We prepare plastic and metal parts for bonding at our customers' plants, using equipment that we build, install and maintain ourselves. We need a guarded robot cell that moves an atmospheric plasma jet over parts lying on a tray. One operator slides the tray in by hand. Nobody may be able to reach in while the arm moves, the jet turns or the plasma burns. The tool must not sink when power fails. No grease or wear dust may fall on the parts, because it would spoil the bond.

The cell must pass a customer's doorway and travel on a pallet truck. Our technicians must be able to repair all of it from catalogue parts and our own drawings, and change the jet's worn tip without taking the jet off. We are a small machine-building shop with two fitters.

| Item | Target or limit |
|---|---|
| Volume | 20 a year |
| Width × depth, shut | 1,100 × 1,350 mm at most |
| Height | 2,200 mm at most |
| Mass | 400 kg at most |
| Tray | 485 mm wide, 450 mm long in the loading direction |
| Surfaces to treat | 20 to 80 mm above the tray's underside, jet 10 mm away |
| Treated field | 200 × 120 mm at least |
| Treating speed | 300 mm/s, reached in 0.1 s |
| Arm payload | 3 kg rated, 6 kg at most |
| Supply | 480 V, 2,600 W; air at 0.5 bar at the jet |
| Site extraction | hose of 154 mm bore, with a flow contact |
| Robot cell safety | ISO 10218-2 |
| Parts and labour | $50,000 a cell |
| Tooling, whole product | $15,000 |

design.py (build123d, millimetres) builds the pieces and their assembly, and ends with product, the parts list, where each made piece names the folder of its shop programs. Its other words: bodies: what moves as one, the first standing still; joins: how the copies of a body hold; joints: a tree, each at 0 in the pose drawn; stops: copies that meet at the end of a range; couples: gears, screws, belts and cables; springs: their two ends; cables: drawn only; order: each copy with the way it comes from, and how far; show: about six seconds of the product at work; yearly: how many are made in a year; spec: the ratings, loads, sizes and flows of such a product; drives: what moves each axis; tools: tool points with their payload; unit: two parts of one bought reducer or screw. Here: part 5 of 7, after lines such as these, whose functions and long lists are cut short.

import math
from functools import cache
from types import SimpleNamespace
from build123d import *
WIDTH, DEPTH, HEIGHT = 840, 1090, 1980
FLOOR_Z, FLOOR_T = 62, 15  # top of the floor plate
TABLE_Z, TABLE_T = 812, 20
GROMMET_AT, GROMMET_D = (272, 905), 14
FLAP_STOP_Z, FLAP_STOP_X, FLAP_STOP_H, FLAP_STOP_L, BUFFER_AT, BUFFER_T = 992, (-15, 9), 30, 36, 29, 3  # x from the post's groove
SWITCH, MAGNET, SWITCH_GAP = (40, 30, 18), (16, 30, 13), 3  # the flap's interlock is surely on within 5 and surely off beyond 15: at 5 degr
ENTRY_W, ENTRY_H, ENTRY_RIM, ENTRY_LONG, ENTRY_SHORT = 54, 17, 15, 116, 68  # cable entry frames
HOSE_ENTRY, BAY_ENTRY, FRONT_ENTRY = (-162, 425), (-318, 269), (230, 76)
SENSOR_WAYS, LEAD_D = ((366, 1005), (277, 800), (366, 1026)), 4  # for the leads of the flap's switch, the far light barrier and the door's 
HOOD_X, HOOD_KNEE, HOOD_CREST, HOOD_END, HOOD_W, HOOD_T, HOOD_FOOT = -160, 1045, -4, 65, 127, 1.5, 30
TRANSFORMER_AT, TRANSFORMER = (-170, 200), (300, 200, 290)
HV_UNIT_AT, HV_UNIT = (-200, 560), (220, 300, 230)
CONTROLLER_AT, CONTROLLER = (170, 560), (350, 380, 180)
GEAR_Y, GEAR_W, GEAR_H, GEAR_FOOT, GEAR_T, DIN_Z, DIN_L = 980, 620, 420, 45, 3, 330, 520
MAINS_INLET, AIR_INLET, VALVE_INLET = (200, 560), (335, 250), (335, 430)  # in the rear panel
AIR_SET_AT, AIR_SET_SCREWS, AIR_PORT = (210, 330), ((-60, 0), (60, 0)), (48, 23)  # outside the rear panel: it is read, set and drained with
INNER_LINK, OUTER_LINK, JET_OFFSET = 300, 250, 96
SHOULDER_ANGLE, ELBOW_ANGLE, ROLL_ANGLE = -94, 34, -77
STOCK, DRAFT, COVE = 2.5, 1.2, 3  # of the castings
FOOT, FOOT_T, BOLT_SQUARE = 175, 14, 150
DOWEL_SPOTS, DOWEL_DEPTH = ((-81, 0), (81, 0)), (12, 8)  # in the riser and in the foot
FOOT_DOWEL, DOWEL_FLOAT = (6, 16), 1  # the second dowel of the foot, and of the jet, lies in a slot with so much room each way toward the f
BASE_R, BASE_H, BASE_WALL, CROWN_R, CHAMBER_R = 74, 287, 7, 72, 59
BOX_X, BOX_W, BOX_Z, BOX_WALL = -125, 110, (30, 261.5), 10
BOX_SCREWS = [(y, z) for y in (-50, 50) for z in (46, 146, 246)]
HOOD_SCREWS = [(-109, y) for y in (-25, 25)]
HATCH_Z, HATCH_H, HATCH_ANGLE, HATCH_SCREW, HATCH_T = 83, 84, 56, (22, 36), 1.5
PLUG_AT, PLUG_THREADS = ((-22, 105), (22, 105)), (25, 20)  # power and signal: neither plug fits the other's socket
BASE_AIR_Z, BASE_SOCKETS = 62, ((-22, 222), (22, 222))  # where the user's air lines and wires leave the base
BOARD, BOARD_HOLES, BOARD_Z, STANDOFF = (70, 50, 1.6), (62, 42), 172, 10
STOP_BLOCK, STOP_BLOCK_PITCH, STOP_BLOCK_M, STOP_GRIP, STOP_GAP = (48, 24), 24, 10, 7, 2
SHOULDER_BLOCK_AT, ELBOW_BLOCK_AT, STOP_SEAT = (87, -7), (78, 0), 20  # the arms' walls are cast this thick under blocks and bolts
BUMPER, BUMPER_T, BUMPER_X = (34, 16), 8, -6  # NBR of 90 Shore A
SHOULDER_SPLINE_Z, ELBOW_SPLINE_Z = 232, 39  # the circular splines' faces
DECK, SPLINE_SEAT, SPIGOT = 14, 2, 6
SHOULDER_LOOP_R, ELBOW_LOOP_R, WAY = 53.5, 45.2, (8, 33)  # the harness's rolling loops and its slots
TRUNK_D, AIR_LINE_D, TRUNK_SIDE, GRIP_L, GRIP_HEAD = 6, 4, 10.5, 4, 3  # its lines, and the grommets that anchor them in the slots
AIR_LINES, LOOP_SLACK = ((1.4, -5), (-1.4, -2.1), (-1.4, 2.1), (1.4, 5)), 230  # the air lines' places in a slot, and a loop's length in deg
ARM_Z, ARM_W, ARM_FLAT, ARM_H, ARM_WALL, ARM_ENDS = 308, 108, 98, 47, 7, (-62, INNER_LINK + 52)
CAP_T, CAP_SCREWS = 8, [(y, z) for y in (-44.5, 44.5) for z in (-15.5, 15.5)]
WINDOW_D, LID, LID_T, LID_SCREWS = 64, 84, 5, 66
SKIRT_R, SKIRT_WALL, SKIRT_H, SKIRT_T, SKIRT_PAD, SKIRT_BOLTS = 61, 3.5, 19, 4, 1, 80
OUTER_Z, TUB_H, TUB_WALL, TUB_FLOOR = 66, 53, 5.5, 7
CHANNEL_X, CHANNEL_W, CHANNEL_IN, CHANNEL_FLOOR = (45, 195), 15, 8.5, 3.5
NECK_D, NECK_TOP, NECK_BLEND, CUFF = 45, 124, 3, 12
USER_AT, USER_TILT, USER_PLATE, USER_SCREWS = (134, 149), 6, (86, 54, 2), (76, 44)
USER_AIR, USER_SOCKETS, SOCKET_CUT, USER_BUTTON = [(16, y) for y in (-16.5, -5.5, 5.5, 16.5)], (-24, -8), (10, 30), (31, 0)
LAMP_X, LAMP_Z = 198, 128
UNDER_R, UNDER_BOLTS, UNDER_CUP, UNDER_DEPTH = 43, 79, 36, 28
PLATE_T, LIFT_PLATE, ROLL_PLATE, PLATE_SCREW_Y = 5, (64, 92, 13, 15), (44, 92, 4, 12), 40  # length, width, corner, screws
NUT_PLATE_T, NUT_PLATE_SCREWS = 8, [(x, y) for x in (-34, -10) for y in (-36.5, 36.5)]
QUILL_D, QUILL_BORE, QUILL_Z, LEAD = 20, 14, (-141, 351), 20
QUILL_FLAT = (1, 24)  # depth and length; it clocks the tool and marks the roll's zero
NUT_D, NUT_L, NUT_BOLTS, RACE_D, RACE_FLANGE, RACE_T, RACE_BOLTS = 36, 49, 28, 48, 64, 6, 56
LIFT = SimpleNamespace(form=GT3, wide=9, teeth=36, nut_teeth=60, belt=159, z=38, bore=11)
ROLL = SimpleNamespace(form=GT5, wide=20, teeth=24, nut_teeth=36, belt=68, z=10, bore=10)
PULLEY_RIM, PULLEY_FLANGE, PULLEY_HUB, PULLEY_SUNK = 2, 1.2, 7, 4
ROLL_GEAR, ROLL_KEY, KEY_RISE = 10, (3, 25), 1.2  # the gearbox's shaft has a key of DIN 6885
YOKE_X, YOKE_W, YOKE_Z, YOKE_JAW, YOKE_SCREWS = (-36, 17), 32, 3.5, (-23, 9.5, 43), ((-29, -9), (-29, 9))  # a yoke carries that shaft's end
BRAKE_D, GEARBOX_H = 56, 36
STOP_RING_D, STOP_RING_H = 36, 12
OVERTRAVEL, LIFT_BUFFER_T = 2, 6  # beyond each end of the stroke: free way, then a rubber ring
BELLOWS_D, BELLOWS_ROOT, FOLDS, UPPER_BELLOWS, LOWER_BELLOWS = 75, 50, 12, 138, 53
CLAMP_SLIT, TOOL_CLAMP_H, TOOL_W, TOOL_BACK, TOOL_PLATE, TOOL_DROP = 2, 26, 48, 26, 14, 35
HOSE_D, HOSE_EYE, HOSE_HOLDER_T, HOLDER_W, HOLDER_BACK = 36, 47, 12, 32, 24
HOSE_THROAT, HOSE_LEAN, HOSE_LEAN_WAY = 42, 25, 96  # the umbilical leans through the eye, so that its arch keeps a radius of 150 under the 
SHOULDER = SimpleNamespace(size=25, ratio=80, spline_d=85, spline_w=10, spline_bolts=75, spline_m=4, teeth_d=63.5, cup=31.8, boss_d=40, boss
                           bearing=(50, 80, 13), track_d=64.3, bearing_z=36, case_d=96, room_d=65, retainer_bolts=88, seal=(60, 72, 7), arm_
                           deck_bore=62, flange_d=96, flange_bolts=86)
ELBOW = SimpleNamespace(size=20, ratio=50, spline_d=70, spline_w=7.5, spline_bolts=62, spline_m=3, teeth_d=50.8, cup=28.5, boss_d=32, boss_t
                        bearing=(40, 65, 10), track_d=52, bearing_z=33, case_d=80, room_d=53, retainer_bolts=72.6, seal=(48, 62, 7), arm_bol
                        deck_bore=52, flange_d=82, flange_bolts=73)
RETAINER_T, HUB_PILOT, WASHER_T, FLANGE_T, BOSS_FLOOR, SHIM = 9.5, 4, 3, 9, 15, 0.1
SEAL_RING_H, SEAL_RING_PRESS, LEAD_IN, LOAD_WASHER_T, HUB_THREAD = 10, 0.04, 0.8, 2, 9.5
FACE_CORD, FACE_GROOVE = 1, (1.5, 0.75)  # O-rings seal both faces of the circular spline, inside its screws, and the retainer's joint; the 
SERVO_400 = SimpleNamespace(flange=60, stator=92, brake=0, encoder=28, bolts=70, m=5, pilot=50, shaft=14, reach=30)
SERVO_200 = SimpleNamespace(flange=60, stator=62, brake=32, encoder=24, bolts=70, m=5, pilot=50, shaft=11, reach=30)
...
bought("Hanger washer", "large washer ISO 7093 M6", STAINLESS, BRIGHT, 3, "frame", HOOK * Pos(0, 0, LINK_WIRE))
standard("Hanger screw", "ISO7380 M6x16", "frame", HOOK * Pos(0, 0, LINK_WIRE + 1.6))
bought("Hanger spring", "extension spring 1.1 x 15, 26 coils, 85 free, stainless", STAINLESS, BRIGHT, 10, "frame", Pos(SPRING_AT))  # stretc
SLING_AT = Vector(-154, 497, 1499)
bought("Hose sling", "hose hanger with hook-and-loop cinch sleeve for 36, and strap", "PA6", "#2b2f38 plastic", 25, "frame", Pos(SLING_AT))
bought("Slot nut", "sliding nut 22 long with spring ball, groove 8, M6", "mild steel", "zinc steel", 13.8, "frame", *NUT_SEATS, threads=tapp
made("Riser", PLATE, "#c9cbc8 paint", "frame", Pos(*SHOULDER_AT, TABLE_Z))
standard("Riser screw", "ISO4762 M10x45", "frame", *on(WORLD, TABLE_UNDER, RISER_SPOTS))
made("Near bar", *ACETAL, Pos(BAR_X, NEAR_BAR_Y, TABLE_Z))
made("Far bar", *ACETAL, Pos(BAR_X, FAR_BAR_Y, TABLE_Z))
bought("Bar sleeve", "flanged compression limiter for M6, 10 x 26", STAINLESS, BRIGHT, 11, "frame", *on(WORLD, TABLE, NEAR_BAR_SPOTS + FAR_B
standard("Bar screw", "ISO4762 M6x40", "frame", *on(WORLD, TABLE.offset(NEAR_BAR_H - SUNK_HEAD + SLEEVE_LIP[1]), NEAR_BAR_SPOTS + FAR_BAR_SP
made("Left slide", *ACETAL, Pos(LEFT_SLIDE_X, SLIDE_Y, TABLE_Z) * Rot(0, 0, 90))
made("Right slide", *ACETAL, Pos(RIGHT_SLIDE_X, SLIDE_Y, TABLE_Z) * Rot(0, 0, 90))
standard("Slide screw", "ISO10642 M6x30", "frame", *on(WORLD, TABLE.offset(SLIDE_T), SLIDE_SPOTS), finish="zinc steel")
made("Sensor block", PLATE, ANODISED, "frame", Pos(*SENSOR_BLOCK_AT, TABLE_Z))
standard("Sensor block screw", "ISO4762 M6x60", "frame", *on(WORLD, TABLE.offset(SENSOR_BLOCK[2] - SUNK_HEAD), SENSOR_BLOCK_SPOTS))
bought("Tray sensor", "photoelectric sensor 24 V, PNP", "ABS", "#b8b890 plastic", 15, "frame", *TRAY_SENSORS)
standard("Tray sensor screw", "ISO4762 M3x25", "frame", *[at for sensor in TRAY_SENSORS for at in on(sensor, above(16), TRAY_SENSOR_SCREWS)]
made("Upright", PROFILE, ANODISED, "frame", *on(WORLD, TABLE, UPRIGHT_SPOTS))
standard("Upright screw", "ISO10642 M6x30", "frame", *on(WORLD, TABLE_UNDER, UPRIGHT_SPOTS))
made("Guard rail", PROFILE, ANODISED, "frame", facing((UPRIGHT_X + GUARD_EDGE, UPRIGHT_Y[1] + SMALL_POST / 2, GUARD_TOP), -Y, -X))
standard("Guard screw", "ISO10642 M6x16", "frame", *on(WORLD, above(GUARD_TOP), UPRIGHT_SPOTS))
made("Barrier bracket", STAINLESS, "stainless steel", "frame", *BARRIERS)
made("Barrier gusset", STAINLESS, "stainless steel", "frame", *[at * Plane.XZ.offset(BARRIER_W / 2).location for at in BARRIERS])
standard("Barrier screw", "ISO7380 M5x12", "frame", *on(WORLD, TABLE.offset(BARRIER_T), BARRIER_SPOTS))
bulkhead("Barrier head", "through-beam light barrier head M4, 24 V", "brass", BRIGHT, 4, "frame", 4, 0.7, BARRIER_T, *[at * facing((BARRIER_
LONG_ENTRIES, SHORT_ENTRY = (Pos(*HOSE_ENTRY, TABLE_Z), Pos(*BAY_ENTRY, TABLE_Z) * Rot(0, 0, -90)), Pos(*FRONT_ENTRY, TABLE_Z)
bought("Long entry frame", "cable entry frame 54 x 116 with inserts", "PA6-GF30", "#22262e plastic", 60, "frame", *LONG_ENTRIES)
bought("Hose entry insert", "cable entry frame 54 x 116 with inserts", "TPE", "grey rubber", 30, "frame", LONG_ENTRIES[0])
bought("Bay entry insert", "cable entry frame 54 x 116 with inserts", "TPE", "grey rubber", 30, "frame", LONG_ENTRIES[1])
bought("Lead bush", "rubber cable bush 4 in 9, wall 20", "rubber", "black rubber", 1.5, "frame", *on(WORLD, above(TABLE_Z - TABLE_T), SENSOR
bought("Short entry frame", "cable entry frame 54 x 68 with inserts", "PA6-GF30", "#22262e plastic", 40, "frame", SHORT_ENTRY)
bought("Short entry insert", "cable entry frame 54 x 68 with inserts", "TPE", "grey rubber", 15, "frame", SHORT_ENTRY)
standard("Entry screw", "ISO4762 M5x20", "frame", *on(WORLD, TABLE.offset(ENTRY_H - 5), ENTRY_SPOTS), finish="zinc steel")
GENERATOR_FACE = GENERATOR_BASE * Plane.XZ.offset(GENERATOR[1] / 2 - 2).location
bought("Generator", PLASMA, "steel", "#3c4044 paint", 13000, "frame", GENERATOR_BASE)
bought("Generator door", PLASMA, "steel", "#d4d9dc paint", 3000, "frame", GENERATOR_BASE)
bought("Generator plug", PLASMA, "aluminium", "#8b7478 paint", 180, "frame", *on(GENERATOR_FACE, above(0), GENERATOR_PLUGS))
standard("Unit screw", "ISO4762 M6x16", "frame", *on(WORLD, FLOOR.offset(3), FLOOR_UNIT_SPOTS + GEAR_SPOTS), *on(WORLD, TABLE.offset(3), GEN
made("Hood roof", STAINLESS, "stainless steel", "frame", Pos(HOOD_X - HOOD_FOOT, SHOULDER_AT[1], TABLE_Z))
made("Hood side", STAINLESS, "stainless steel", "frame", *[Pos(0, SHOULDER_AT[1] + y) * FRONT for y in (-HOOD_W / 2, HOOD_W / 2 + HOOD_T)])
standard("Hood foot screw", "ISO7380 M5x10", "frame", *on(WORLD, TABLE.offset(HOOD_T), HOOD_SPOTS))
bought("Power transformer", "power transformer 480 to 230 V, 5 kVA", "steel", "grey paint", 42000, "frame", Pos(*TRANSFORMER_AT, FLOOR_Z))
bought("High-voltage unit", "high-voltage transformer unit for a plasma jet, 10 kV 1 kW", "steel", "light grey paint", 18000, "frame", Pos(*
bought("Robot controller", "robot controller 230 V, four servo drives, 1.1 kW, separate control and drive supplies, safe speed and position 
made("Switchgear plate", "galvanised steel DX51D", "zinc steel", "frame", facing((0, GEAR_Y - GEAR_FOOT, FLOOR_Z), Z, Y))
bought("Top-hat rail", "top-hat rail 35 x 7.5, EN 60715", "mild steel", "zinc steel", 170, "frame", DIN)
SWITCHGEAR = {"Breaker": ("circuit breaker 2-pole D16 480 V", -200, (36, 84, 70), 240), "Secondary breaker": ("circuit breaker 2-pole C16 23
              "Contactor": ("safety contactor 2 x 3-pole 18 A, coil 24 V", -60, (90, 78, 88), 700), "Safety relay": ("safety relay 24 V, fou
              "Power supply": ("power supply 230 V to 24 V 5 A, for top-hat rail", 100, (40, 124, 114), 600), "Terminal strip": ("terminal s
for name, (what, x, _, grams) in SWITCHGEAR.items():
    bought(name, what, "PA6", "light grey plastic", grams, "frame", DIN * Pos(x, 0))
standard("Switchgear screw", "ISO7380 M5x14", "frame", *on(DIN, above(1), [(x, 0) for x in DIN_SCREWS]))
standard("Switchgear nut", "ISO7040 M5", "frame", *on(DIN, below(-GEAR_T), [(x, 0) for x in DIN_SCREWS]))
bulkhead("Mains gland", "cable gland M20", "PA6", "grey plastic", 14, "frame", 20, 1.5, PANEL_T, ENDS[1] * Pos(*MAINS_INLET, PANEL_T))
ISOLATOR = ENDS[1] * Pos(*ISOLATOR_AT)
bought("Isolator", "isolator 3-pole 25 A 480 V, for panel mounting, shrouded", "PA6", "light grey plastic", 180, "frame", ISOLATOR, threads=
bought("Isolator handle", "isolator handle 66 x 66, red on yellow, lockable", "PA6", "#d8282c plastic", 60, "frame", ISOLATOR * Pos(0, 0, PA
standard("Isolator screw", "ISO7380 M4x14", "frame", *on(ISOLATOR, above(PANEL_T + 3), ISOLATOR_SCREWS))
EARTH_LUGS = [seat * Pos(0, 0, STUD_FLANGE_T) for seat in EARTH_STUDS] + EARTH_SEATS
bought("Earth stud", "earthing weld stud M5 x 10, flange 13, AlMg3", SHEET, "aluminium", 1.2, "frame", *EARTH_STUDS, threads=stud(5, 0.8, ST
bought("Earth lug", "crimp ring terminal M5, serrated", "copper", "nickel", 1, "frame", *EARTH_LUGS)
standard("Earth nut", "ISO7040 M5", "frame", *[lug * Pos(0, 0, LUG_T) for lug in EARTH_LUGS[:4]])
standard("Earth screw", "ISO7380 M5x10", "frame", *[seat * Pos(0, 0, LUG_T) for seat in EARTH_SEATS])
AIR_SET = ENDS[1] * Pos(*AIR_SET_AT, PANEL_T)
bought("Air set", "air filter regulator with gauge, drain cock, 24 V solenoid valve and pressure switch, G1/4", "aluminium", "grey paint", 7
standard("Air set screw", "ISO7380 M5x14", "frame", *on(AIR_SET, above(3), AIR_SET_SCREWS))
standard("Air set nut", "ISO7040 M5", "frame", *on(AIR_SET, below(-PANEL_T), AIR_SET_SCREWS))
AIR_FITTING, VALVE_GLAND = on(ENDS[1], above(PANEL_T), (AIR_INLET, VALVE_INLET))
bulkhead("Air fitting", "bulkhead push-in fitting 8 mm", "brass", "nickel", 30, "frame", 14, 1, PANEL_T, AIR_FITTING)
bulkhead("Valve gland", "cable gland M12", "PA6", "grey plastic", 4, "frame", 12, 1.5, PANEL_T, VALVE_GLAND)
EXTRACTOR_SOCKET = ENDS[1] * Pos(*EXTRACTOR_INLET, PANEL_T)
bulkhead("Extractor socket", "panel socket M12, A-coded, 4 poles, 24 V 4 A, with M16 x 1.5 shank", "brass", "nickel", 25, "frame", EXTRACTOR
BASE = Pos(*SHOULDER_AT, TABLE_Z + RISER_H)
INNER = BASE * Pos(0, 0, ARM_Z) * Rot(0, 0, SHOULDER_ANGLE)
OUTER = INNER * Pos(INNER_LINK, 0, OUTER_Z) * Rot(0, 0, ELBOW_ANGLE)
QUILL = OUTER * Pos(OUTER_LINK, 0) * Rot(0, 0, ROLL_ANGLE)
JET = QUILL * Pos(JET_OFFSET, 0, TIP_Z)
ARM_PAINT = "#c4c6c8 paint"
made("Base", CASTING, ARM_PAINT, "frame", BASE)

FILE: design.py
standard("Foot screw", "ISO4762 M10x35", "frame", *on(BASE, above(FOOT_SEAT), corners_of(BOLT_SQUARE, BOLT_SQUARE)))
standard("Foot dowel", "ISO2338 {}x{}".format(*FOOT_DOWEL), "frame", *on(BASE, above(-10), DOWEL_SPOTS))
made("Hatch", SHEET, ARM_PAINT, "frame", BASE)
standard("Hatch screw", "ISO7380 M3x8", "frame", *[at for face in HATCH_FACES for at in on(BASE, face.offset(HATCH_T), HATCH_SPOTS)])
standard("Hood screw", "ISO7380 M4x8", "frame", *on(BASE, above(BOX_Z[1] + HOOD_T), HOOD_SCREWS))
CONNECTORS = BASE * facing((BOX_X, 0, 0), -X, -Y)
made("Connector plate", SHEET, ANODISED, "frame", CONNECTORS)
standard("Connector plate screw", "ISO4762 M4x12", "frame", *on(CONNECTORS, above(CONNECTOR_T), BOX_SCREWS))
POWER_PLUG, SIGNAL_PLUG = on(CONNECTORS, above(CONNECTOR_T), PLUG_AT)
bulkhead("Arm connector", "circular power connector M25, keyed, 14 poles and earth, 250 V 10 A, with its plug", "brass", "nickel", 90, "frame", PLUG_THREADS[0], 1.5, CONNECTOR_T, POWER_PLUG)
bulkhead("Signal connector", "circular signal connector M20, keyed, 12 poles, 2 A, with its plug", "brass", "nickel", 60, "frame", PLUG_THREADS[1], 1.5, CONNECTOR_T, SIGNAL_PLUG)
bought("Standoff", "hexagon standoff M3 x 10, female", "brass", "nickel", 2, "frame", *on(CONNECTORS, above(-STANDOFF), BOARD_SPOTS), threads=tapped([(0, 0)], 3, STANDOFF, 0))
standard("Standoff screw", "ISO7380 M3x8", "frame", *on(CONNECTORS, above(CONNECTOR_T), BOARD_SPOTS))
BATTERY_BOARD = CONNECTORS * Pos(0, BOARD_Z, -STANDOFF) * FLIP
made("Battery board", "FR4", "green", "frame", BATTERY_BOARD)
standard("Board screw", "ISO7045 M3x6", "frame", *on(BATTERY_BOARD, above(BOARD[2]), corners_of(*BOARD_HOLES)))
standard("Stop bolt", "ISO4762 M12x20", "frame", *on(BASE, above(BASE_H), STOP_SPOTS))
standard("Stop bolt", "ISO4762 M12x20", "inner arm", *on(INNER, above(ARM_H), ELBOW_STOP_SPOTS))
for name, body, high, seat in (("Shoulder", "inner arm", SHOULDER_STOP_H, INNER * Pos(SHOULDER_BLOCK_AT) * FLIP), ("Elbow", "outer arm", ELBOW_STOP_H, OUTER * Pos(ELBOW_BLOCK_AT) * FLIP)):
    made(f"{name} stop block", "steel C45", "zinc steel", body, seat)
    standard("Stop block screw", "ISO4762 M10x25", body, *on(seat, above(STOP_GRIP), stop_block_holes()))
    made("Stop bumper", "rubber NBR", "black rubber", body, *[seat * facing((BUMPER_X, s * STOP_BLOCK[1] / 2, high - BUMPER[1] / 2), Y * s, X) for s in (-1, 1)])
for body, at in (("frame", BASE * Pos(SHOULDER_LOOP_R, 0, SHOULDER_SPLINE_Z - DECK - STOCK)), ("inner arm", INNER * Pos(SHOULDER_LOOP_R, 0, ARM_WALL) * FLIP),
                 ("inner arm", INNER * Pos(INNER_LINK - ELBOW_LOOP_R, 0, ARM_H - ARM_WALL) * Rot(0, 0, 180)), ("outer arm", OUTER * Pos(-ELBOW_LOOP_R, 0, TUB_H) * Rot(0, 180, 0))):
    bought("Harness grommet", "split strain-relief grommet for a slot 8 x 33, two lines of 6 and four of 4", "rubber", "black rubber", 1.2, body, at)


def servo(name, size, watts, grams, body, rotor, at):
    what = f"AC servo motor {watts} W 200 V, 3000 rpm rated, 6000 at most, flange {size.flange}, with shaft seal and 17 bit absolute encoder" + ", spring-applied brake 0.64 N m, 24 V 6 W" * bool(size.brake)
    bought(f"{name} stator", what, "aluminium", "dark grey paint", 0.66 * grams, body, at)
    bought(f"{name} encoder", what, "PA6-GF30", BLACK, 0.08 * grams, body, at)
    bought(f"{name} rotor", what, "steel", BRIGHT, 0.26 * grams, rotor, at)
    if size.brake:
        bought("Brake body", what, "steel", "blackened steel", 380, body, at)
        bought("Brake disc", what, "steel", BRIGHT, 40, rotor, at)

def reducer(name, gear, grams, torque, fixed, turning, at, output, screws):
    """at: the circular spline's face, in the fixed link; output: the same place in the turning link."""
    what, rotor = f"strain wave reducer, cup component set {gear.size}, {gear.ratio} to 1, {torque} N m, input bore 14", f"{name.lower()} rotor"
    rollers, top, m = "crossed roller bearing {} x {} x {}".format(*gear.bearing), bearing_top(gear), gear.spline_m
    flange, washer = at * Pos(0, 0, -DECK - FLANGE_T), gear.cup - gear.boss_t - WASHER_T
    bought(f"{name} circular spline", what, "cast iron", "grey steel", 0.5 * grams, fixed, at)
    bought(f"{name} flexspline", what, "alloy steel", BRIGHT, 0.2 * grams, turning, output)
    bought(f"{name} wave generator", what, "bearing steel", BRIGHT, 0.3 * grams, rotor, at,
           threads=[{"male": False, "d": 5, "pitch": 0.8, "from": [15 * x, 15 * y, WAVE_SCREW_Z], "to": [7 * x, 7 * y, WAVE_SCREW_Z]} for x, y in ((1, 0), (0, -1))])
    shaft = SERVO_400.shaft / 2
    standard("Wave generator screw", "ISO4026 M5x8", rotor, at * facing((shaft - FLAT + 8, 0, WAVE_SCREW_Z), X, Y), at * facing((0, -shaft - 8, WAVE_SCREW_Z), -Y, X))
    bought(f"{name} bearing outer ring", rollers, "bearing steel", BRIGHT, 0.33 * grams, fixed, at * Pos(0, 0, gear.bearing_z))
    bought(f"{name} bearing inner ring", rollers, "bearing steel", BRIGHT, 0.3 * grams, turning, output * Pos(0, 0, gear.bearing_z))
    made(f"{name} housing", "steel C45", "blackened steel", fixed, at)
    made(f"{name} hub", "steel C45", BRIGHT, turning, output)
    made(f"{name} seal ring", "bearing steel 100Cr6", BRIGHT, turning, output * Pos(0, 0, top))
    made(f"{name} load washer", "mild steel S235", "zinc steel", turning, output * Pos(0, 0, top + HUB_PILOT + BOSS_FLOOR))
    standard(f"{name} dowel", "ISO2338 {}x{}".format(*gear.dowel), turning, *on(output, above(top + HUB_PILOT - dowel_depth(gear)), ring_of(gear.arm_bolts, 2)))
    bought(f"{name} friction shim", f"diamond-coated friction shim for a size {gear.size} flexspline", "steel", "grey steel", 0.6, turning, output * Pos(0, 0, gear.cup))
    made(f"{name} retainer", PLATE, "aluminium", fixed, at * Pos(0, 0, top))
    made(f"{name} cup washer", "steel C45", BRIGHT, turning, output * Pos(0, 0, washer))
    made(f"{name} motor flange", PLATE, "aluminium", fixed, flange)
    bought(f"{name} lip seal", "rotary shaft seal {} x {} x {}, NBR".format(*gear.seal), "rubber NBR", "black rubber", 12, fixed, at * Pos(0, 0, top + RETAINER_T - gear.seal[2]))
    standard(f"{name} O-ring", f"ORING {gear.deck_bore - 4}x2", fixed, at * Pos(0, 0, O_GROOVE[2] + O_GROOVE[1] / 2 - DECK))
    squeezed = FACE_GROOVE[1] / 2
    standard(f"{name} spline O-ring", f"ORING {2 * spline_seal_r(gear) - FACE_CORD:g}x{FACE_CORD}", fixed, *[at * Pos(0, 0, z) for z in (-squeezed, gear.spline_w + squeezed)])
    standard(f"{name} retainer O-ring", f"ORING {2 * retainer_seal_r(gear) - FACE_CORD:g}x{FACE_CORD}", fixed, at * Pos(0, 0, top - squeezed))
    standard(f"{name} spline screw", screws[0], fixed, *on(at, below((m + 0.5) * (gear is ELBOW) - DECK), ring_of(gear.spline_bolts, 12, 15)))
    standard(f"{name} cup screw", screws[1], turning, *on(output, below(washer), ring_of(gear.cup_bolts, 8)))
    standard(f"{name} arm screw", screws[2], turning, *on(output, above(top + HUB_PILOT + BOSS_FLOOR + LOAD_WASHER_T), ring_of(gear.arm_bolts, 8, 22.5)))
    standard(f"{name} retainer screw", "ISO4762 M3x16", fixed, *on(at, above(top + RETAINER_T), ring_of(gear.retainer_bolts, 6)))
    standard(f"{name} flange screw", "ISO4762 M4x16", fixed, *on(flange, below(0), ring_of(gear.flange_bolts, 4)))
    standard(f"{name} motor screw", "ISO4762 M5x14", fixed, *on(flange, below(-EAR_T), ring_of(SERVO_400.bolts, 4, 45)))
    return flange


SHOULDER_GEAR, ELBOW_GEAR = BASE * Pos(0, 0, SHOULDER_SPLINE_Z), OUTER * Pos(0, 0, ELBOW_SPLINE_Z) * Rot(0, 180, 0)
SHOULDER_MOTOR = reducer("Shoulder", SHOULDER, 420, 63, "frame", "inner arm", SHOULDER_GEAR, INNER * Pos(0, 0, SHOULDER_SPLINE_Z - ARM_Z), ("ISO10642 M4x35", "ISO4762 M4x16", "ISO4762 M5x25")) * FLIP
ELBOW_MOTOR = reducer("Elbow", ELBOW, 280, 25, "outer arm", "inner arm", ELBOW_GEAR, INNER * Pos(INNER_LINK, 0, OUTER_Z + ELBOW_SPLINE_Z) * FLIP, ("ISO4762 M3x25", "ISO4762 M3x12", "ISO4762 M4x25")) * FLIP
servo("Shoulder", SERVO_400, 400, 1300, "frame", "shoulder rotor", SHOULDER_MOTOR)
servo("Elbow", SERVO_400, 400, 1300, "outer arm", "elbow rotor", ELBOW_MOTOR)

made("Inner arm", CASTING, ARM_PAINT, "inner arm", INNER)
made("Shoulder skirt", PLATE, ANODISED, "inner arm", INNER * Pos(0, 0, -SKIRT_PAD))
standard("Skirt screw", "ISO4762 M4x12", "inner arm", *on(INNER, below(-SKIRT_PAD - SKIRT_T), SKIRT_SPOTS))
ARM_CAPS = (INNER * across_arm(ARM_ENDS[0]).reverse().location, INNER * across_arm(ARM_ENDS[1]).location)
ARM_LIDS = (INNER * Pos(0, 0, ARM_H), INNER * Pos(INNER_LINK, 0) * FLIP)
made("Arm end cap", "PA12", PLATED, "inner arm", *ARM_CAPS)
made("Arm lid", "PA12", PLATED, "inner arm", *ARM_LIDS)
standard("Cap screw", "ISO4762 M3x12", "inner arm", *[at for cap in ARM_CAPS for at in on(cap, above(CAP_T - 4), CAP_SCREWS)])
standard("Lid screw", "ISO7380 M3x10", "inner arm", *[at for lid in ARM_LIDS for at in on(lid, above(LID_T - 2), corners_of(LID_SCREWS, LID_SCREWS))])

made("Outer arm", CASTING, "#a9a7a2 paint", "outer arm", OUTER)
LIFT_MOTOR = OUTER * Pos(LIFT_X, 0, TUB_H + PLATE_T)
GEARBOX = OUTER * Pos(ROLL_X, 0, TUB_H + PLATE_T)
ROLL_MOTOR = GEARBOX * Pos(0, 0, GEARBOX_H)
made("Lift motor plate", "mild steel S235", "zinc steel", "outer arm", OUTER * Pos(LIFT_X, 0, TUB_H))
made("Roll motor plate", "mild steel S235", "zinc steel", "outer arm", OUTER * Pos(ROLL_X, 0, TUB_H))
standard("Motor plate washer", "ISO7089 M4", "outer arm", *on(OUTER, above(TUB_H + PLATE_T), PLATE_SPOTS))
standard("Motor plate screw", "ISO4762 M4x12", "outer arm", *on(OUTER, above(TUB_H + PLATE_T + 0.8), PLATE_SPOTS))
servo("Lift", SERVO_200, 200, 850, "outer arm", "lift rotor", LIFT_MOTOR)
standard("Lift motor screw", "ISO4762 M5x12", "outer arm", *on(LIFT_MOTOR, above(EAR_T), ring_of(SERVO_200.bolts, 4, 45)))
servo("Roll", SERVO_100, 100, 450, "outer arm", "roll rotor", ROLL_MOTOR)
standard("Roll motor screw", "ISO4762 M4x12", "outer arm", *on(ROLL_MOTOR, above(EAR_T), ring_of(SERVO_100.bolts, 4, 45)))
PLANETARY = f"planetary gearbox 42, {ROLL_GEAR} to 1, 10 N m, shaft with key"
bought("Gearbox housing", PLANETARY, "steel", "grey steel", 240, "outer arm", GEARBOX, threads=tapped(ring_of(SERVO_100.bolts, 4, 45), 4, 0, 9) + tapped(ring_of(SERVO_100.bolts, 4, 45), 4, GEARBOX_H, GEARBOX_H - 9))
bought("Gearbox output", PLANETARY, "steel", BRIGHT, 80, "roll pulley", GEARBOX)
bought("Gearbox sun", PLANETARY, "steel", BRIGHT, 40, "roll rotor", GEARBOX)
standard("Gearbox screw", "ISO10642 M4x12", "outer arm", *on(GEARBOX, below(-PLATE_T), ring_of(SERVO_100.bolts, 4, 45)))
YOKE = OUTER * Pos(ROLL_X, 0)
made("Roll yoke", PLATE, "aluminium", "outer arm", YOKE)
standard("Yoke screw", "ISO4762 M4x16", "outer arm", *on(GEARBOX, above(0), YOKE_SCREWS))
standard("Yoke bearing outer ring", "BEARING 6800", "outer arm", YOKE * Pos(0, 0, YOKE_SEAT_Z))
standard("Yoke bearing inner ring", "BEARING 6800", "roll pulley", YOKE * Pos(0, 0, YOKE_SEAT_Z))
for name, body, x, stage, seat, grams in (("Lift", "lift rotor", LIFT_X, LIFT, -FLAT, (36, 12)), ("Roll", "roll pulley", ROLL_X, ROLL, KEY_RISE, (64, 27))):
    at, bore, pitch, screw_z = OUTER * Pos(x, 0, stage.z), stage.bore, stage.form.pitch, hub_z(stage) + PULLEY_HUB / 2
    bought(f"{name} pulley", f"timing pulley GT {pitch}M, {stage.teeth} teeth, {stage.wide} mm belt, bore {bore}" + ", keyway" * (stage is ROLL), "aluminium", "aluminium", grams[0], body, at,
           threads=[{"male": False, "d": 4, "pitch": 0.7, "from": [(bore / 2 + 5) * u, (bore / 2 + 5) * v, screw_z], "to": [bore / 2 * u, bore / 2 * v, screw_z]} for u, v in ((1, 0), (0, -1))])
    standard("Pulley screw", "ISO4026 M4x5", body, at * facing((bore / 2 + seat + 5, 0, screw_z), X, Y), at * facing((0, -bore / 2 - 5, screw_z), -Y, X))
    bought(f"{name} belt", f"timing belt round-tooth {pitch} mm, {stage.wide} wide, endless, {stage.belt * pitch} long, {stage.belt} teeth", "rubber", "black rubber", grams[1], "outer arm", at * Pos(0, 0, PULLEY_RIM))

BALL_SPLINE = "ball screw spline 20 x 20, hollow, 492 long with two circlip grooves, both nuts in flanged bearings"
NUT_AXIS = OUTER * Pos(OUTER_LINK, 0)
SCREW_NUT = NUT_AXIS * Pos(0, 0, LIFT.z + pulley_w(LIFT))
SPLINE_NUT = NUT_AXIS * Pos(0, 0, ROLL.z) * FLIP
SCREW_TURN, SPLINE_TURN = Rot(0, 0, mesh_angle(LIFT, True)), Rot(0, 0, -ROLL_ANGLE)
bought("Quill", BALL_SPLINE, "bearing steel", BRIGHT, 590, "quill", QUILL)
bought("Screw nut", BALL_SPLINE, "bearing steel", "grey steel", 270, "screw nut", SCREW_NUT * SCREW_TURN, threads=tapped(ring_of(NUT_BOLTS, 4, 45), 3, 0, 9))
bought("Spline nut", BALL_SPLINE, "bearing steel", "grey steel", 270, "spline nut", SPLINE_NUT * SPLINE_TURN, threads=tapped(ring_of(NUT_BOLTS, 4, 45), 3, 0, 9))
bought("Nut race", BALL_SPLINE, "bearing steel", BRIGHT, 200, "outer arm", SCREW_NUT, SPLINE_NUT)
for body, at, stage, screw in (("screw nut", SCREW_NUT * SCREW_TURN, LIFT, "ISO4762 M3x16"), ("spline nut", SPLINE_NUT * SPLINE_TURN, ROLL, "ISO4762 M3x25")):
    wide, what = pulley_w(stage), f"timing pulley GT {stage.form.pitch}M, {stage.nut_teeth} teeth, {stage.wide} mm belt, bore 22, pilot recess 36 H7, four holes"
    bought(f"{body.capitalize()} pulley", what, "aluminium", "aluminium", 5.5 * wide, body, at * Pos(0, 0, -wide))
    standard(f"{body.capitalize()} pulley screw", screw, body, *on(at, below(PULLEY_SUNK - wide), ring_of(NUT_BOLTS, 4, 45)))
standard("Race screw", "ISO4762 M4x12", "outer arm", *[at for nut in (SCREW_NUT, SPLINE_NUT) for at in on(nut, above(RACE_SEAT + RACE_T), ring_of(RACE_BOLTS, 6))])
made("Nut plate", PLATE, "aluminium", "outer arm", NUT_AXIS * Pos(0, 0, TUB_H))
standard("Nut plate screw", "ISO4762 M4x16", "outer arm", *on(NUT_AXIS, above(TUB_H + NUT_PLATE_T), NUT_PLATE_SCREWS))

COVER = OUTER * Pos(0, 0, TUB_H)
USER = COVER * USER_FACE.location
USER_TOP = above(USER_PLATE[2])
made("Top cover", "PA12", PLATED, "outer arm", COVER)
standard("Cover screw", "ISO4762 M4x12", "outer arm", *on(COVER, above(CHANNEL_FLOOR), COVER_SPOTS))
made("User plate", SHEET, "dark grey paint", "outer arm", USER)
standard("User plate screw", "TAPPING 2.9x9.5", "outer arm", *on(USER, USER_TOP, corners_of(*USER_SCREWS)))
for body, face, t, air, sockets in (("outer arm", USER * USER_TOP.location, USER_PLATE[2], USER_AIR, [Pos(x, 0) for x in USER_SOCKETS]),
                                    ("frame", CONNECTORS * Pos(0, 0, CONNECTOR_T), CONNECTOR_T, BASE_AIR, [Pos(at) * Rot(0, 0, 90) for at in BASE_SOCKETS])):
    bulkhead("User air fitting", "bulkhead push-in fitting 4 mm", "brass", "dark grey plastic", 6, body, 6, 0.75, t, *on(face, above(0), air))
    bought("User socket", "D-sub socket, 15 poles, snap-in", "steel", "nickel", 9, body, *[face * at for at in sockets])
bulkhead("Brake button", "push button 7 mm, 24 V 1 A", "brass", "nickel", 4, "outer arm", 7, 0.75, USER_PLATE[2], *on(USER, USER_TOP, [USER_BUTTON]))
LAMP = COVER * Pos(LAMP_X, 0, LAMP_Z)
bought("Lamp base", "LED signal lamp 24 V 20 mA, orange, screw-in 12", "PC", "white plastic", 8, "outer arm", LAMP, threads=stud(12, -1, 0, -22))
bought("Lamp dome", "LED signal lamp 24 V 20 mA, orange, screw-in 12", "PC", "#e0602c plastic", 3, "outer arm", LAMP)
made("Bottom cover", "PA12", PLATED, "outer arm", NUT_AXIS)
standard("Bottom cover screw", "ISO4762 M3x8", "outer arm", *on(NUT_AXIS, below(-3), ring_of(UNDER_BOLTS, 3)))

NECK_Z, UNDER_Z = TUB_H + NECK_TOP, -UNDER_DEPTH - CUFF
UPPER_CAP, LOWER_CAP = QUILL * Pos(0, 0, NECK_Z + UPPER_BELLOWS), QUILL * Pos(0, 0, UNDER_Z - LOWER_BELLOWS) * FLIP
BELLOWS = ("bellows 45 x 75, 12 folds, 15 closed and 180 free, with cuffs", "TPU", "#d3c596 rubber")  # each works between 20 and 171
bought("Upper bellows", *BELLOWS, 42, "outer arm", NUT_AXIS * Pos(0, 0, NECK_Z))
bought("Lower bellows", *BELLOWS, 42, "outer arm", NUT_AXIS * Pos(0, 0, UNDER_Z) * FLIP)
bought("Bellows cuff", *BELLOWS, 2, "outer arm", NUT_AXIS * Pos(0, 0, NECK_Z - CUFF), NUT_AXIS * Pos(0, 0, UNDER_Z))
bought("Cuff clamp", "hose clip 47 x 8, stainless", STAINLESS, BRIGHT, 14, "outer arm", *[NUT_AXIS * Pos(0, 0, z) * Rot(0, 0, 50) for z in (NECK_Z - CUFF / 2, UNDER_Z + CUFF / 2)])
for body, at, turn in (("upper cap", UPPER_CAP, 50), ("lower cap", LOWER_CAP, -50)):
    seat = at * Pos(0, 0, CUFF + 3 - CAP_BEARING[2])
    made("Bellows cap", PLATE, ANODISED, body, at)
    bought("Bellows cuff", *BELLOWS, 2, body, at)
    bought("Cuff band", "hose clip 47 x 8, stainless", STAINLESS, BRIGHT, 14, body, at * Pos(0, 0, CUFF / 2) * Rot(0, 0, turn))
    standard("Cap bearing outer ring", "BEARING 6805", body, seat)
    standard("Cap bearing inner ring", "BEARING 6805", "quill", seat)
    made("Cap sleeve", STAINLESS, "stainless steel", "quill", seat)
    standard("Cap sleeve screw", "ISO4026 M3x6", "quill", seat * facing((QUILL_D / 2 + 6, 0, CAP_SCREW_Z), X, Y))
STOP_RINGS = [QUILL * face.offset(LIFT_BUFFER_T).location for face in STOP_FACES]
clamp_screw = lambda at, screw, z: at * facing((screw[0], -screw[2], z), -Y, X)
made("Stop ring", "steel C45", "blackened steel", "quill", *STOP_RINGS)
standard("Stop ring screw", "ISO4762 M4x12", "quill", *[clamp_screw(at, RING_SCREW, STOP_RING_H / 2) for at in STOP_RINGS])
made("Lift buffer", "rubber NBR", "black rubber", "quill", *[QUILL * face.location for face in STOP_FACES])
bought("Quill circlip", "shaft circlip DIN 471 20 x 1.2, groove 19 x 1.3", "spring steel", "blackened steel", 1.3, "quill", *[QUILL * face.location for face in CIRCLIP_FACES])
TOOL, HOSE_HOLDER = QUILL * Pos(0, 0, QUILL_Z[0]), QUILL * Pos(0, 0, QUILL_Z[1] - HOSE_HOLDER_T)
made("Tool bracket", PLATE, ANODISED, "quill", TOOL)
standard("Tool clamp screw", "ISO4762 M6x30", "quill", clamp_screw(TOOL, TOOL_SCREW, TOOL_CLAMP_H / 2))
standard("Tool set screw", "ISO4026 M5x12", "quill", TOOL * facing((0, QUILL_FLAT[0] - QUILL_D / 2 - 12, TOOL_CLAMP_H / 2), -Y, X))
standard("Jet dowel", "ISO2338 {}x{}".format(*JET_DOWEL), "quill", *on(TOOL, Plane.YZ.offset(TOOL_FRONT - JET_DOWEL[1] / 2), TOOL_DOWEL_SPOTS))
standard("Jet screw", "ISO4762 M8x25", "quill", *[TOOL * facing((TOOL_FRONT - TOOL_PLATE, s * JET_MOUNT[0], TOOL_MOUNT_Z), -X, Y) for s in (-1, 1)])
made("Hose holder", PLATE, ANODISED, "quill", HOSE_HOLDER)
bought("Hose grommet", "rubber grommet 42 in 47, wall 12, with flared mouths", "rubber", "black rubber", 5, "quill", HOSE_HOLDER * Pos(JET_OFFSET, 0))
standard("Holder clamp screw", "ISO4762 M5x20", "quill", clamp_screw(HOSE_HOLDER, HOLDER_CLAMP, HOSE_HOLDER_T / 2))

# ---------------------------------------------------------------- Jet
for name in ("Jet bearing block", "Jet neck block", "Jet lid", "Jet plate"):
    made(name, PLATE, ANODISED, "quill", JET)
standard("Jet plate screw", "ISO4762 M5x16", "quill", *on(JET, JET_BACK.offset(JET_PLATE_T - 5.5), JET_PLATE_SCREWS + JET_LID_SCREWS))
made("Jet cover", STAINLESS, "stainless steel", "quill", JET * facing((-JET_R - JET_PLATE_T, JET_R, (JET_COVER_Z + JET_TOP) / 2), -Y, X))
standard("Jet cover screw", "ISO7380 M3x6", "quill", *[at for s in (-1, 1) for at in on(JET, jet_side(s), jet_side_spots(s, JET_COVER_SCREWS))])
standard("Jet earth screw", "ISO7380 M3x6", "quill", *on(JET, jet_side(1), jet_side_spots(1, [JET_EARTH_AT])))
BOOT_Z, SPIGOT_Z = (CERAMIC_Z[1] - BOOT_LAP, JET_TOP - JET_LID_T - 2), (CERAMIC_Z[1] + SPIGOT_GAP, JET_TOP + CONDUIT_GLAND[2])
bought("Jet gland", "brass cable gland M32 x 1.5", "brass", "nickel", 95, "quill", JET * Pos(0, 0, JET_TOP), threads=stud(32, 1.5, 0, -8))
bought("Jet gland insert", "brass cable gland M32 x 1.5", "rubber", "black rubber", 4, "quill", JET * Pos(0, 0, JET_TOP))
bought("Motor gland", "brass cable gland M20 x 1.5", "brass", "nickel", 40, "quill", JET * Pos(MOTOR_X, 0, JET_TOP), threads=stud(20, 1.5, 0, -8))
made("Support tube", STAINLESS, "stainless steel", "quill", JET)
standard("Tube screw", "ISO4762 M5x25", "quill", *[clamp_screw(JET, TUBE_CLAMP, z) for z in TUBE_SCREW_Z])
bought("Tube O-ring", "O-ring 18.5 x 1.5, FKM 75", "rubber FKM", "black rubber", 0.2, "quill", *[JET * Pos(0, 0, z) for z in TUBE_RING_Z])
JET_BEARINGS = [JET * Pos(0, 0, JET_BEARING_Z + k * (JET_BEARING[2] + JET_SPACER)) for k in (0, 1)]
standard("Jet bearing inner ring", "BEARING 6805", "quill", *JET_BEARINGS)  # sealed, so that the air leaves by the nozzle
standard("Jet bearing outer ring", "BEARING 6805", "casing", *JET_BEARINGS)
made("Bearing spacer", STAINLESS, "stainless steel", "quill", *[at * Pos(0, 0, JET_BEARING[2]) for at in JET_BEARINGS])
bought("Ceramic tube", "alumina insulator tube 170 long with head 21, ground to 18.8 h8 outside and 14 H8 inside", "ceramic", "white", 91, "quill", JET)
bought("Conduit boot", "silicone hose 20.6 x 25, 34 long", "silicone", "grey rubber", 6, "quill", JET)  # it leads the air into the ceramic tube
bought("Conduit spigot", "end spigot 21 x 12, moulded on the jet's conduit", "PBT-GF30", BLACK, 22, "quill", JET)  # the gland grips it, so that the boot's joint does not flex
bought("Boot clip", "stepless ear clip 25 x 7, stainless", STAINLESS, BRIGHT, 4, "quill", *[JET * Pos(0, 0, z) for z in BOOT_CLIP_Z])
EARTH_CLIP = JET * Pos(0, 0, JET_NECK_Z + 1)
bought("Earth clip", "earthing clip for a 25 mm tube", STAINLESS, BRIGHT, 6, "quill", EARTH_CLIP)
bought("Snap ring", "flat wire snap ring SB 37 for a bore, groove 38.2 x 1.6", "spring steel", "blackened steel", 3, "casing", JET * Pos(0, 0, SNAP_RING_Z))
BRUSH = JET * Pos(*BRUSH_AT, JET_BLOCK_Z) * Rot(0, 0, math.degrees(math.atan2(*BRUSH_AT[::-1])))
BRUSH_LUG = JET * Pos(*BRUSH_LEAD_AT, JET_BLOCK_Z) * Rot(0, 0, 30) * FLIP
bought("Earth brush", "earthing brush, silver graphite on a leaf spring, 2 N", "brass", "grey steel", 12, "quill", BRUSH)  # the arc's current returns through it, not through the bearings
standard("Brush screw", "ISO4762 M3x30", "quill", BRUSH * Pos(0, 0, -BRUSH_H) * FLIP)
bought("Brush lug", "crimp ring terminal M3", "copper", "nickel", 0.6, "quill", BRUSH_LUG)
standard("Brush lug screw", "ISO7380 M3x6", "quill", BRUSH_LUG * Pos(0, 0, LUG_T))
made("Swirl insert", "stainless steel 430", "stainless steel", "quill", JET * Pos(0, 0, INSERT_Z))
made("Electrode", "copper", "copper", "quill", JET * Pos(0, 0, INSERT_Z))
bought("Lead terminal", "crimp terminal with M4 female thread, for the high-voltage lead", "brass", "nickel", 2.4, "quill", JET * Pos(0, 0, INSERT_Z + INSERT_BOSS), threads=tapped([(0, 0)], 4, 0, INSERT_T))
made("Jet casing", STAINLESS, "stainless steel", "casing", JET)
made("Nozzle", STAINLESS, "stainless steel", "casing", JET)

PIECES["Jet casing"]["threads"], PIECES["Nozzle"]["threads"] = tapped([(0, 0)], 12, NOZZLE_L, NOZZLE_L + 17), stud(12, 1.75, NOZZLE_L + 3, NOZZLE_L + NOZZLE_THREAD[1])
PIECES["Swirl insert"]["threads"], PIECES["Electrode"]["threads"] = tapped([(0, 0)], 4, 0, INSERT_T) + stud(4, 0.7, INSERT_BOSS + 1.5, INSERT_BOSS + STEM), stud(4, 0.7, 1.5, STEM)
SPIN, BRUSHLESS = JET * Pos(MOTOR_X, 0, SPIN_MOTOR_Z), "brushless motor 24 V 45 W, 7000 rpm, 36 x 60, with Hall sensors"
bought("Spin motor", BRUSHLESS, "steel", "blackened steel", 230, "quill", SPIN, threads=tapped(ring_of(SPIN_BOLTS, 3), 3, 0, 7))
bought("Spin rotor", BRUSHLESS, "steel", BRIGHT, 70, "spin rotor", SPIN)
standard("Spin motor screw", "ISO10642 M3x10", "quill", *on(JET, below(JET_BLOCK_Z), SPIN_SPOTS))
made("Spin pulley", PLATE, "aluminium", "spin rotor", JET * Pos(MOTOR_X, 0, BELT_Z))
standard("Spin pulley screw", "ISO4026 M3x6", "spin rotor", JET * facing((MOTOR_X + SPIN_MOTOR[2] / 2 - FLAT + 6, 0, BELT_Z + SPIN_SCREW_Z), X, Y))
bought("Spin belt", "round belt 3 mm, endless, polyurethane", "TPU", "black rubber", 2, "quill", JET * Pos(0, 0, BELT_Z))  # 200 long, stretched to 218
bought("Rotation sensor", "inductive sensor M8 x 1, 24 V, short, range 2", "brass", "nickel", 6, "quill", JET * Pos(*ROTATION_SENSOR_AT, JET_BLOCK_Z), threads=stud(*SENSOR_THREAD, 0, 17))
bought("Sensor lock screw", "set screw M4 x 8 with nylon tip", "steel", "blackened steel", 0.6, "quill", *on(JET, JET_BACK.offset(SENSOR_THREAD[0] / 2 + 8 - JET_R), SENSOR_LOCK), threads=stud(4, 0.7, 0, -8))


# ================================================================ Cables
CABLES = []


def xyz(v):
    return [round(c, 3) for c in v]


def point(frame, *at):
    return (frame * Pos(*at)).position


def on_body(body, frame, *points):
    """Points of a cable's way; a point's second three figures are the cable's direction there."""
    return [(body, point(frame, *p[:3]), point(frame, *p[3:]) - frame.position if len(p) > 3 else None) for p in points]


def fixed(*points):
    return on_body("frame", WORLD, *points)


def cable(d, finish, *runs):
    way, through = [p for run in runs for p in run], []
    for before, (body, at, heading), after in zip(way[:1] + way, way, way[1:] + way[-1:]):
        heading = heading or sum((leg.normalized() for leg in (at - before[1], after[1] - at) if leg.length), Vector())
        through.append([body, xyz(at), xyz(heading.normalized())])
    CABLES.append({"d": d, "finish": finish, "through": through})
    return through


def rolling_loop(frame, slot_r, start, end, low, high, place, bodies):
    """A line's U between a slot in the floor of a joint's chamber and one in its roof; place is where it lies in the slots. Two air lines run side by side inside each trunk's U."""
    out, side = place
    r, rise = (slot_r - 0.4 + math.copysign(AIR_LINE_D / 2, out), 6) if out else (slot_r, 0)
    way, bend, reach = math.copysign(1, side), (high - low) / 2 - rise, math.degrees(1 / r)
    turn = (way * LOOP_SLACK + start + end) / 2
    at = lambda angle, z, along, up: (*polar(r, angle), z, *polar(along, angle + 90), up)
    run = lambda first, last, z, along: [at(first + (last - first) * k / n, z, along, 0) for n in [max(1, round(abs(last - first) / 30))] for k in range(n + 1)]
    in_slot = lambda angle, z: (*(Vector(polar(slot_r + out, angle)) + Vector(*polar(side, angle + 90), z)), 0, 0, 1)
    lead = way * (TRUNK_SIDE + 18) * reach
    lower = [in_slot(start, low - 18)] + run(start + lead, turn, low + rise, way) + [at(turn + way * bend * reach, (low + high) / 2, 0, 1)]
    upper = run(turn, end + lead, high - rise, -way) + [in_slot(end, high + 18)]
    return on_body(bodies[0], frame, *lower) + on_body(bodies[1], frame, *upper)


def through_arm(out, side):
    """From under the base's deck to the floor of the top cover; the lines take half a turn about each other in the inner arm."""
    shoulder = rolling_loop(BASE, SHOULDER_LOOP_R, 0, SHOULDER_ANGLE, 246, 291, (out, side), ("frame", "inner arm"))
    first, last = Vector(SHOULDER_LOOP_R, 0, ARM_WALL + GRIP_HEAD), Vector(INNER_LINK - ELBOW_LOOP_R, 0, ARM_H - ARM_WALL - GRIP_HEAD)
    start, run = first + (18, 0, 18), last - first - (36, 0, 36)
    twist = [start + (run.X * k / 4, 0, run.Z * angle / 180) + Vector(0, side, -out).rotate(Axis.X, angle) for k, angle in enumerate((0, 15, 90, 165, 180))]
    along = on_body("inner arm", INNER, (*first + (out, side, 0), *RISING), *[(*at, 1, 0, 0) for at in twist], (*last - (out, side, 0), *RISING))
    elbow = rolling_loop(INNER * Pos(INNER_LINK, 0), ELBOW_LOOP_R, 180, 180 + ELBOW_ANGLE, 58, 94, (out, side), ("inner arm", "outer arm"))
    return in_base((SHOULDER_LOOP_R + out, side, 212, *RISING)) + shoulder + along + elbow + in_cover((-ELBOW_LOOP_R - out, -side, TUB_H + GRIP_HEAD, *RISING))


SLEEVE, ORANGE, GREY, DARK, RED, AIR, EARTH = "#262b35 rubber", "#e8703a rubber", "#9a9ea4 rubber", "black rubber", "#d0404c rubber", "#3a78c8 rubber", "#7ca83c rubber"
RISING, FALLING = (0, 0, 1), (0, 0, -1)
in_base = lambda *points: on_body("frame", BASE, *points)
in_cover = lambda *points: on_body("outer arm", OUTER, *points)
in_jet = lambda *points: on_body("quill", JET, *points)
entry = lambda at, y, heading: on_body("frame", at, *[(0, y, z, *heading) for z in (-TABLE_T - 8, ENTRY_H + 2)[::heading[2]]])
terminal = lambda name, x, top, leaving: fixed((SWITCHGEAR[name][1] + x, GEAR_Y - GEAR_T - 20, FLOOR_Z + DIN_Z + top * SWITCHGEAR[name][2][1] / 2, 0, 0, top * leaving))
socket = lambda x, leaving, y=0: fixed((CONTROLLER_AT[0] + x, CONTROLLER_AT[1] + 140 + y, FLOOR_Z + CONTROLLER[2] + 24, 0, 0, leaving))
plug = lambda k, leaving: on_body("frame", GENERATOR_FACE, (GENERATOR_PLUGS[k][0], GENERATOR_PLUGS[k][1] - 45, 26, 0, -leaving, 0))
winding = lambda x, leaving: fixed((TRANSFORMER_AT[0] + x, TRANSFORMER_AT[1], FLOOR_Z + TRANSFORMER[2], 0, 0, leaving))
HV_TOP = FLOOR_Z + HV_UNIT[2]

# The umbilical: one sleeve round the spin motor's cable and the shielded conduit, which carries the high-voltage lead and the process air
UMBILICAL = cable(HOSE_D, SLEEVE, fixed((-162, 432, 872, *RISING), (-161, 440, 1000), (-166, 462, 1155), (-166, 487, 1379), (*SLING_AT, *RISING), (-116, 492, 1627), (-40, 451, 1707), (50, 404, 1742, *polar(1, -34), 0.23)),
                  on_body("quill", HOSE_HOLDER, (JET_OFFSET, 0, HOSE_HOLDER_T / 2 + 2, *polar(math.tan(math.radians(HOSE_LEAN)), HOSE_LEAN_WAY), -1)), on_body("quill", WORLD, (214, 280, 1570), (217, 278, 1490), (192, 286, 1383)))
for body, at, heading in (UMBILICAL[k] for k in (2, 3, 5, 9, 11)):  # its ties
    cable(3, "#c8c8c0 plastic", on_body(body, Plane(at, z_dir=heading).location, *[(*polar(HOSE_D / 2 + 0.5, a), 0, *polar(1, a + 90), 0) for a in range(0, 361, 90)]))
cable(CONDUIT_D, SLEEVE, fixed((HOSE_ENTRY[0], HV_UNIT_AT[1] - 100, HV_TOP + 30, *RISING)), entry(LONG_ENTRIES[0], 29, RISING), fixed((-161, 442, 960)))
cable(CONDUIT_D, SLEEVE, on_body("quill", WORLD, (194, 285, 1400)), in_jet((0, 0, SPIGOT_Z[1], *FALLING)))
cable(3, RED, in_jet((0, 0, SPIGOT_Z[1], *FALLING), (0, 0, INSERT_Z + INSERT_BOSS + TERMINAL_L, *FALLING)))
cable(2, EARTH, in_jet((14.5, 0, JET_TOP - 8, *FALLING), (19, 0, 255)), on_body("quill", EARTH_CLIP, (17, 0, 6, *FALLING)))
cable(2.5, DARK, on_body("quill", BRUSH, (0, 4.5, 3 - BRUSH_H, 0, 1, -0.5)), in_jet((14, 34, 116), (0, 37, 119), (-4, 36, 134)), on_body("quill", BRUSH_LUG, (*LUG_END, -1, 0, 0)))
cable(MOTOR_CABLE_D, ORANGE, plug(2, 1), fixed((-351, 280, 862)), entry(LONG_ENTRIES[1], -33, FALLING), fixed((-256, 330, 660)), entry(LONG_ENTRIES[0], -33, RISING), fixed((-162, 428, 930)))
cable(MOTOR_CABLE_D, ORANGE, on_body("quill", WORLD, (186, 280, 1400)), in_jet((MOTOR_X, 0, JET_TOP + MOTOR_GLAND[2] + 2, *FALLING), (MOTOR_X, 0, SPIN_MOTOR_Z + SPIN_MOTOR[1] + 8, *FALLING)))
cable(3, DARK, in_jet((MOTOR_X - 6, 0, SPIN_MOTOR_Z + SPIN_MOTOR[1] + 5, -1, 0, 1), (22, -12, 242), (*ROTATION_SENSOR_AT, JET_NECK_Z + 2, *FALLING), (*ROTATION_SENSOR_AT, JET_BLOCK_Z + 17, *FALLING)))

# Supply
cable(12, DARK, fixed((-MAINS_INLET[0], DEPTH + 60, MAINS_INLET[1], 0, -1, 0), (-MAINS_INLET[0], DEPTH - 12, MAINS_INLET[1], 0, -1, 0)), on_body("frame", ISOLATOR, (30, 0, -48, -1, 0, 0)))
cable(8, DARK, on_body("frame", ISOLATOR, (8, 0, -60, *FALLING)), fixed((-160, 965, 530)), terminal("Breaker", 0, 1, -1))
cable(4, EARTH, on_body("frame", ISOLATOR, (-12, 0, -60, *FALLING)), fixed((0, 975, 560), (190, 960, 520)), terminal("Terminal strip", 10, 1, -1))
cable(10, DARK, terminal("Breaker", 0, -1, 1), fixed((-205, 900, 320), (-240, 760, 400), (-250, 300, 450)), winding(-70, -1))
cable(10, DARK, winding(70, 1), fixed((-90, 300, 450), (-130, 880, 520)), terminal("Secondary breaker", 0, 1, -1))
cable(8, DARK, terminal("Secondary breaker", 0, -1, 1), fixed((-90, 915, 305), (120, 900, 290)), terminal("Terminal strip", -12, -1, -1))
cable(6, DARK, terminal("Terminal strip", -25, -1, 1), fixed((130, 957, 300)), terminal("Power supply", 0, -1, -1))
cable(8, DARK, terminal("Terminal strip", 0, -1, 1), fixed((80, 957, 262)), terminal("Contactor", 25, -1, -1))
cable(4, RED, terminal("Power supply", 0, 1, 1), fixed((68, 957, 480)), terminal("Safety relay", 19, 1, -1))
cable(4, RED, terminal("Safety relay", -19, 1, 1), fixed((-10, 957, 468)), terminal("Contactor", 30, 1, -1))
EARTH_WAYS = ([(200, 860, 610), (-120, 300, 590)], [(225, 965, 530), (250, 1030, 520)], [(260, 945, 500), (360, 960, 480)], [(190, 860, 590), (-330, 260, 560)], [(300, 940, 470), (350, 915, 200)], [(260, 930, 560), (350, 905, 720)])
for k, (lug, way) in enumerate(zip(EARTH_LUGS, EARTH_WAYS)):
    cable(4, EARTH, terminal("Terminal strip", 15 + 5 * k, 1, 1), fixed(*way), on_body("frame", lug, (45, 0, 16), (*LUG_END, -1, 0, 0)))
cable(10, DARK, terminal("Contactor", 0, 1, 1), fixed((-30, 860, 490)), socket(-140, -1))
cable(6, DARK, terminal("Terminal strip", 14, -1, 1), fixed((195, 910, 325), (70, 770, 350)), socket(-140, -1, 17))
cable(11, GREY, terminal("Terminal strip", -30, 1, 1), fixed((140, 915, 485), (60, 820, 500), (-110, 760, 570), (-329, 330, 660)), entry(LONG_ENTRIES[1], -6, RISING), fixed((-342, 280, 940)), plug(1, -1))
cable(14, DARK, plug(4, 1), entry(LONG_ENTRIES[1], 29, FALLING), fixed((-280, 330, 600), (-270, 460, HV_TOP, *FALLING)))
cable(8, GREY, plug(0, 1), fixed((-312, 268, 1040), (-332, 264, 900)), entry(LONG_ENTRIES[1], -18, FALLING), fixed((-200, 330, 620), (120, 640, 430)), socket(-40, -1, -15))
cable(5, GREY, plug(3, 1), fixed((-272, 280, 1075), (-296, 262, 960)), entry(LONG_ENTRIES[1], 17, FALLING), fixed((-180, 420, 600), (-20, 830, 330), (10, 915, 295)), terminal("Safety relay", -18, -1, -1))
cable(LEAD_D, EARTH, on_body("frame", GENERATOR_FACE, (*GENERATOR_EARTH, 12, *RISING)), fixed((-338, 282, 1128), (-285, 276, 1050), (-268, 270, 920)), entry(LONG_ENTRIES[1], 41, FALLING), fixed((-150, 420, 660), (170, 900, 560)), terminal("Terminal strip", 2, 1, -1))
cable(8, AIR, on_body("frame", AIR_SET, (AIR_PORT[0], 0, AIR_PORT[1], 1, 0, 0)), on_body("frame", AIR_FITTING, (-8, 34, 50, 0.4, -1, 0), (0, 0, 16, *FALLING), (0, 0, 8, *FALLING)))
cable(8, AIR, on_body("frame", AIR_FITTING, (0, 0, -20, *FALLING), (0, 0, -160, *FALLING)), fixed((-270, 740, 335), (HOSE_ENTRY[0], HV_UNIT_AT[1] - 40, HV_TOP + 55), (HOSE_ENTRY[0], HV_UNIT_AT[1] - 78, HV_TOP + 16, 0, -1, 0)))
cable(LEAD_D, GREY, on_body("frame", AIR_SET, (25, 62, 25, 0, 1, 0)), on_body("frame", VALVE_GLAND, (-24, 0, 44, 1, 0, 0), (0, 0, 20, *FALLING), (0, 0, -160, *FALLING)),
      fixed((-200, 810, 430), (50, 745, 370)), socket(-90, -1, 15))
cable(LEAD_D, GREY, on_body("frame", EXTRACTOR_SOCKET, (0, 0, -10, *FALLING), (0, 0, -160, *FALLING)), fixed((-200, 800, 460), (35, 750, 390)), socket(-100, -1, 15))

# Pendant, stop button and sensors
cable(9, RED, on_body("frame", PENDANT, (0, -124, 42, 0, -1, 0)), fixed((-284, 150, 1172), (-268, 132, 1067), (-262, 120, 985), (-305, 112, 950), (-335, 110, 1040), (-318, 112, 1135), (-280, 122, 1160), (-252, 134, 1095),
      (-249, 140, 930), (-295, 138, 884), (-352, 134, 942), (-364, 132, 1040), (-322, 142, 1150), (-272, 154, 1125), (-256, 160, 990), (-262, 160, 880), (-320, 150, 838), (-385, 170, 860), (-400, 200, 1000), (-362, 225, 1090),
      (-316, 240, 1010)), entry(LONG_ENTRIES[1], 7, FALLING), fixed((-200, 300, 600), (130, 620, 410)), socket(-40, -1, 12))
cable(9, GREY, on_body("frame", STOP_GLAND, (0, 0, -3, *RISING), (0, 0, 24, *RISING)), fixed((430, 5, 885), (391, -18, 858), (327, -28, 888), (GROMMET_AT[0], -8, GROMMET_AT[1], 0, 1, 0), (GROMMET_AT[0], 14, GROMMET_AT[1], 0, 1, 0),
      (246, 52, 884)), entry(SHORT_ENTRY, -10, FALLING), fixed((215, 200, 660), (60, 860, 560)), terminal("Safety relay", 0, 1, -1))
cable(LEAD_D, GREY, fixed((*SENSOR_WAYS[0], FLAP_STOP_Z - SWITCH[1] / 2, *FALLING), (*SENSOR_WAYS[0], TABLE_Z - TABLE_T - 5, *FALLING), (330, 960, 700), (60, 900, 540)), terminal("Safety relay", -8, 1, -1))
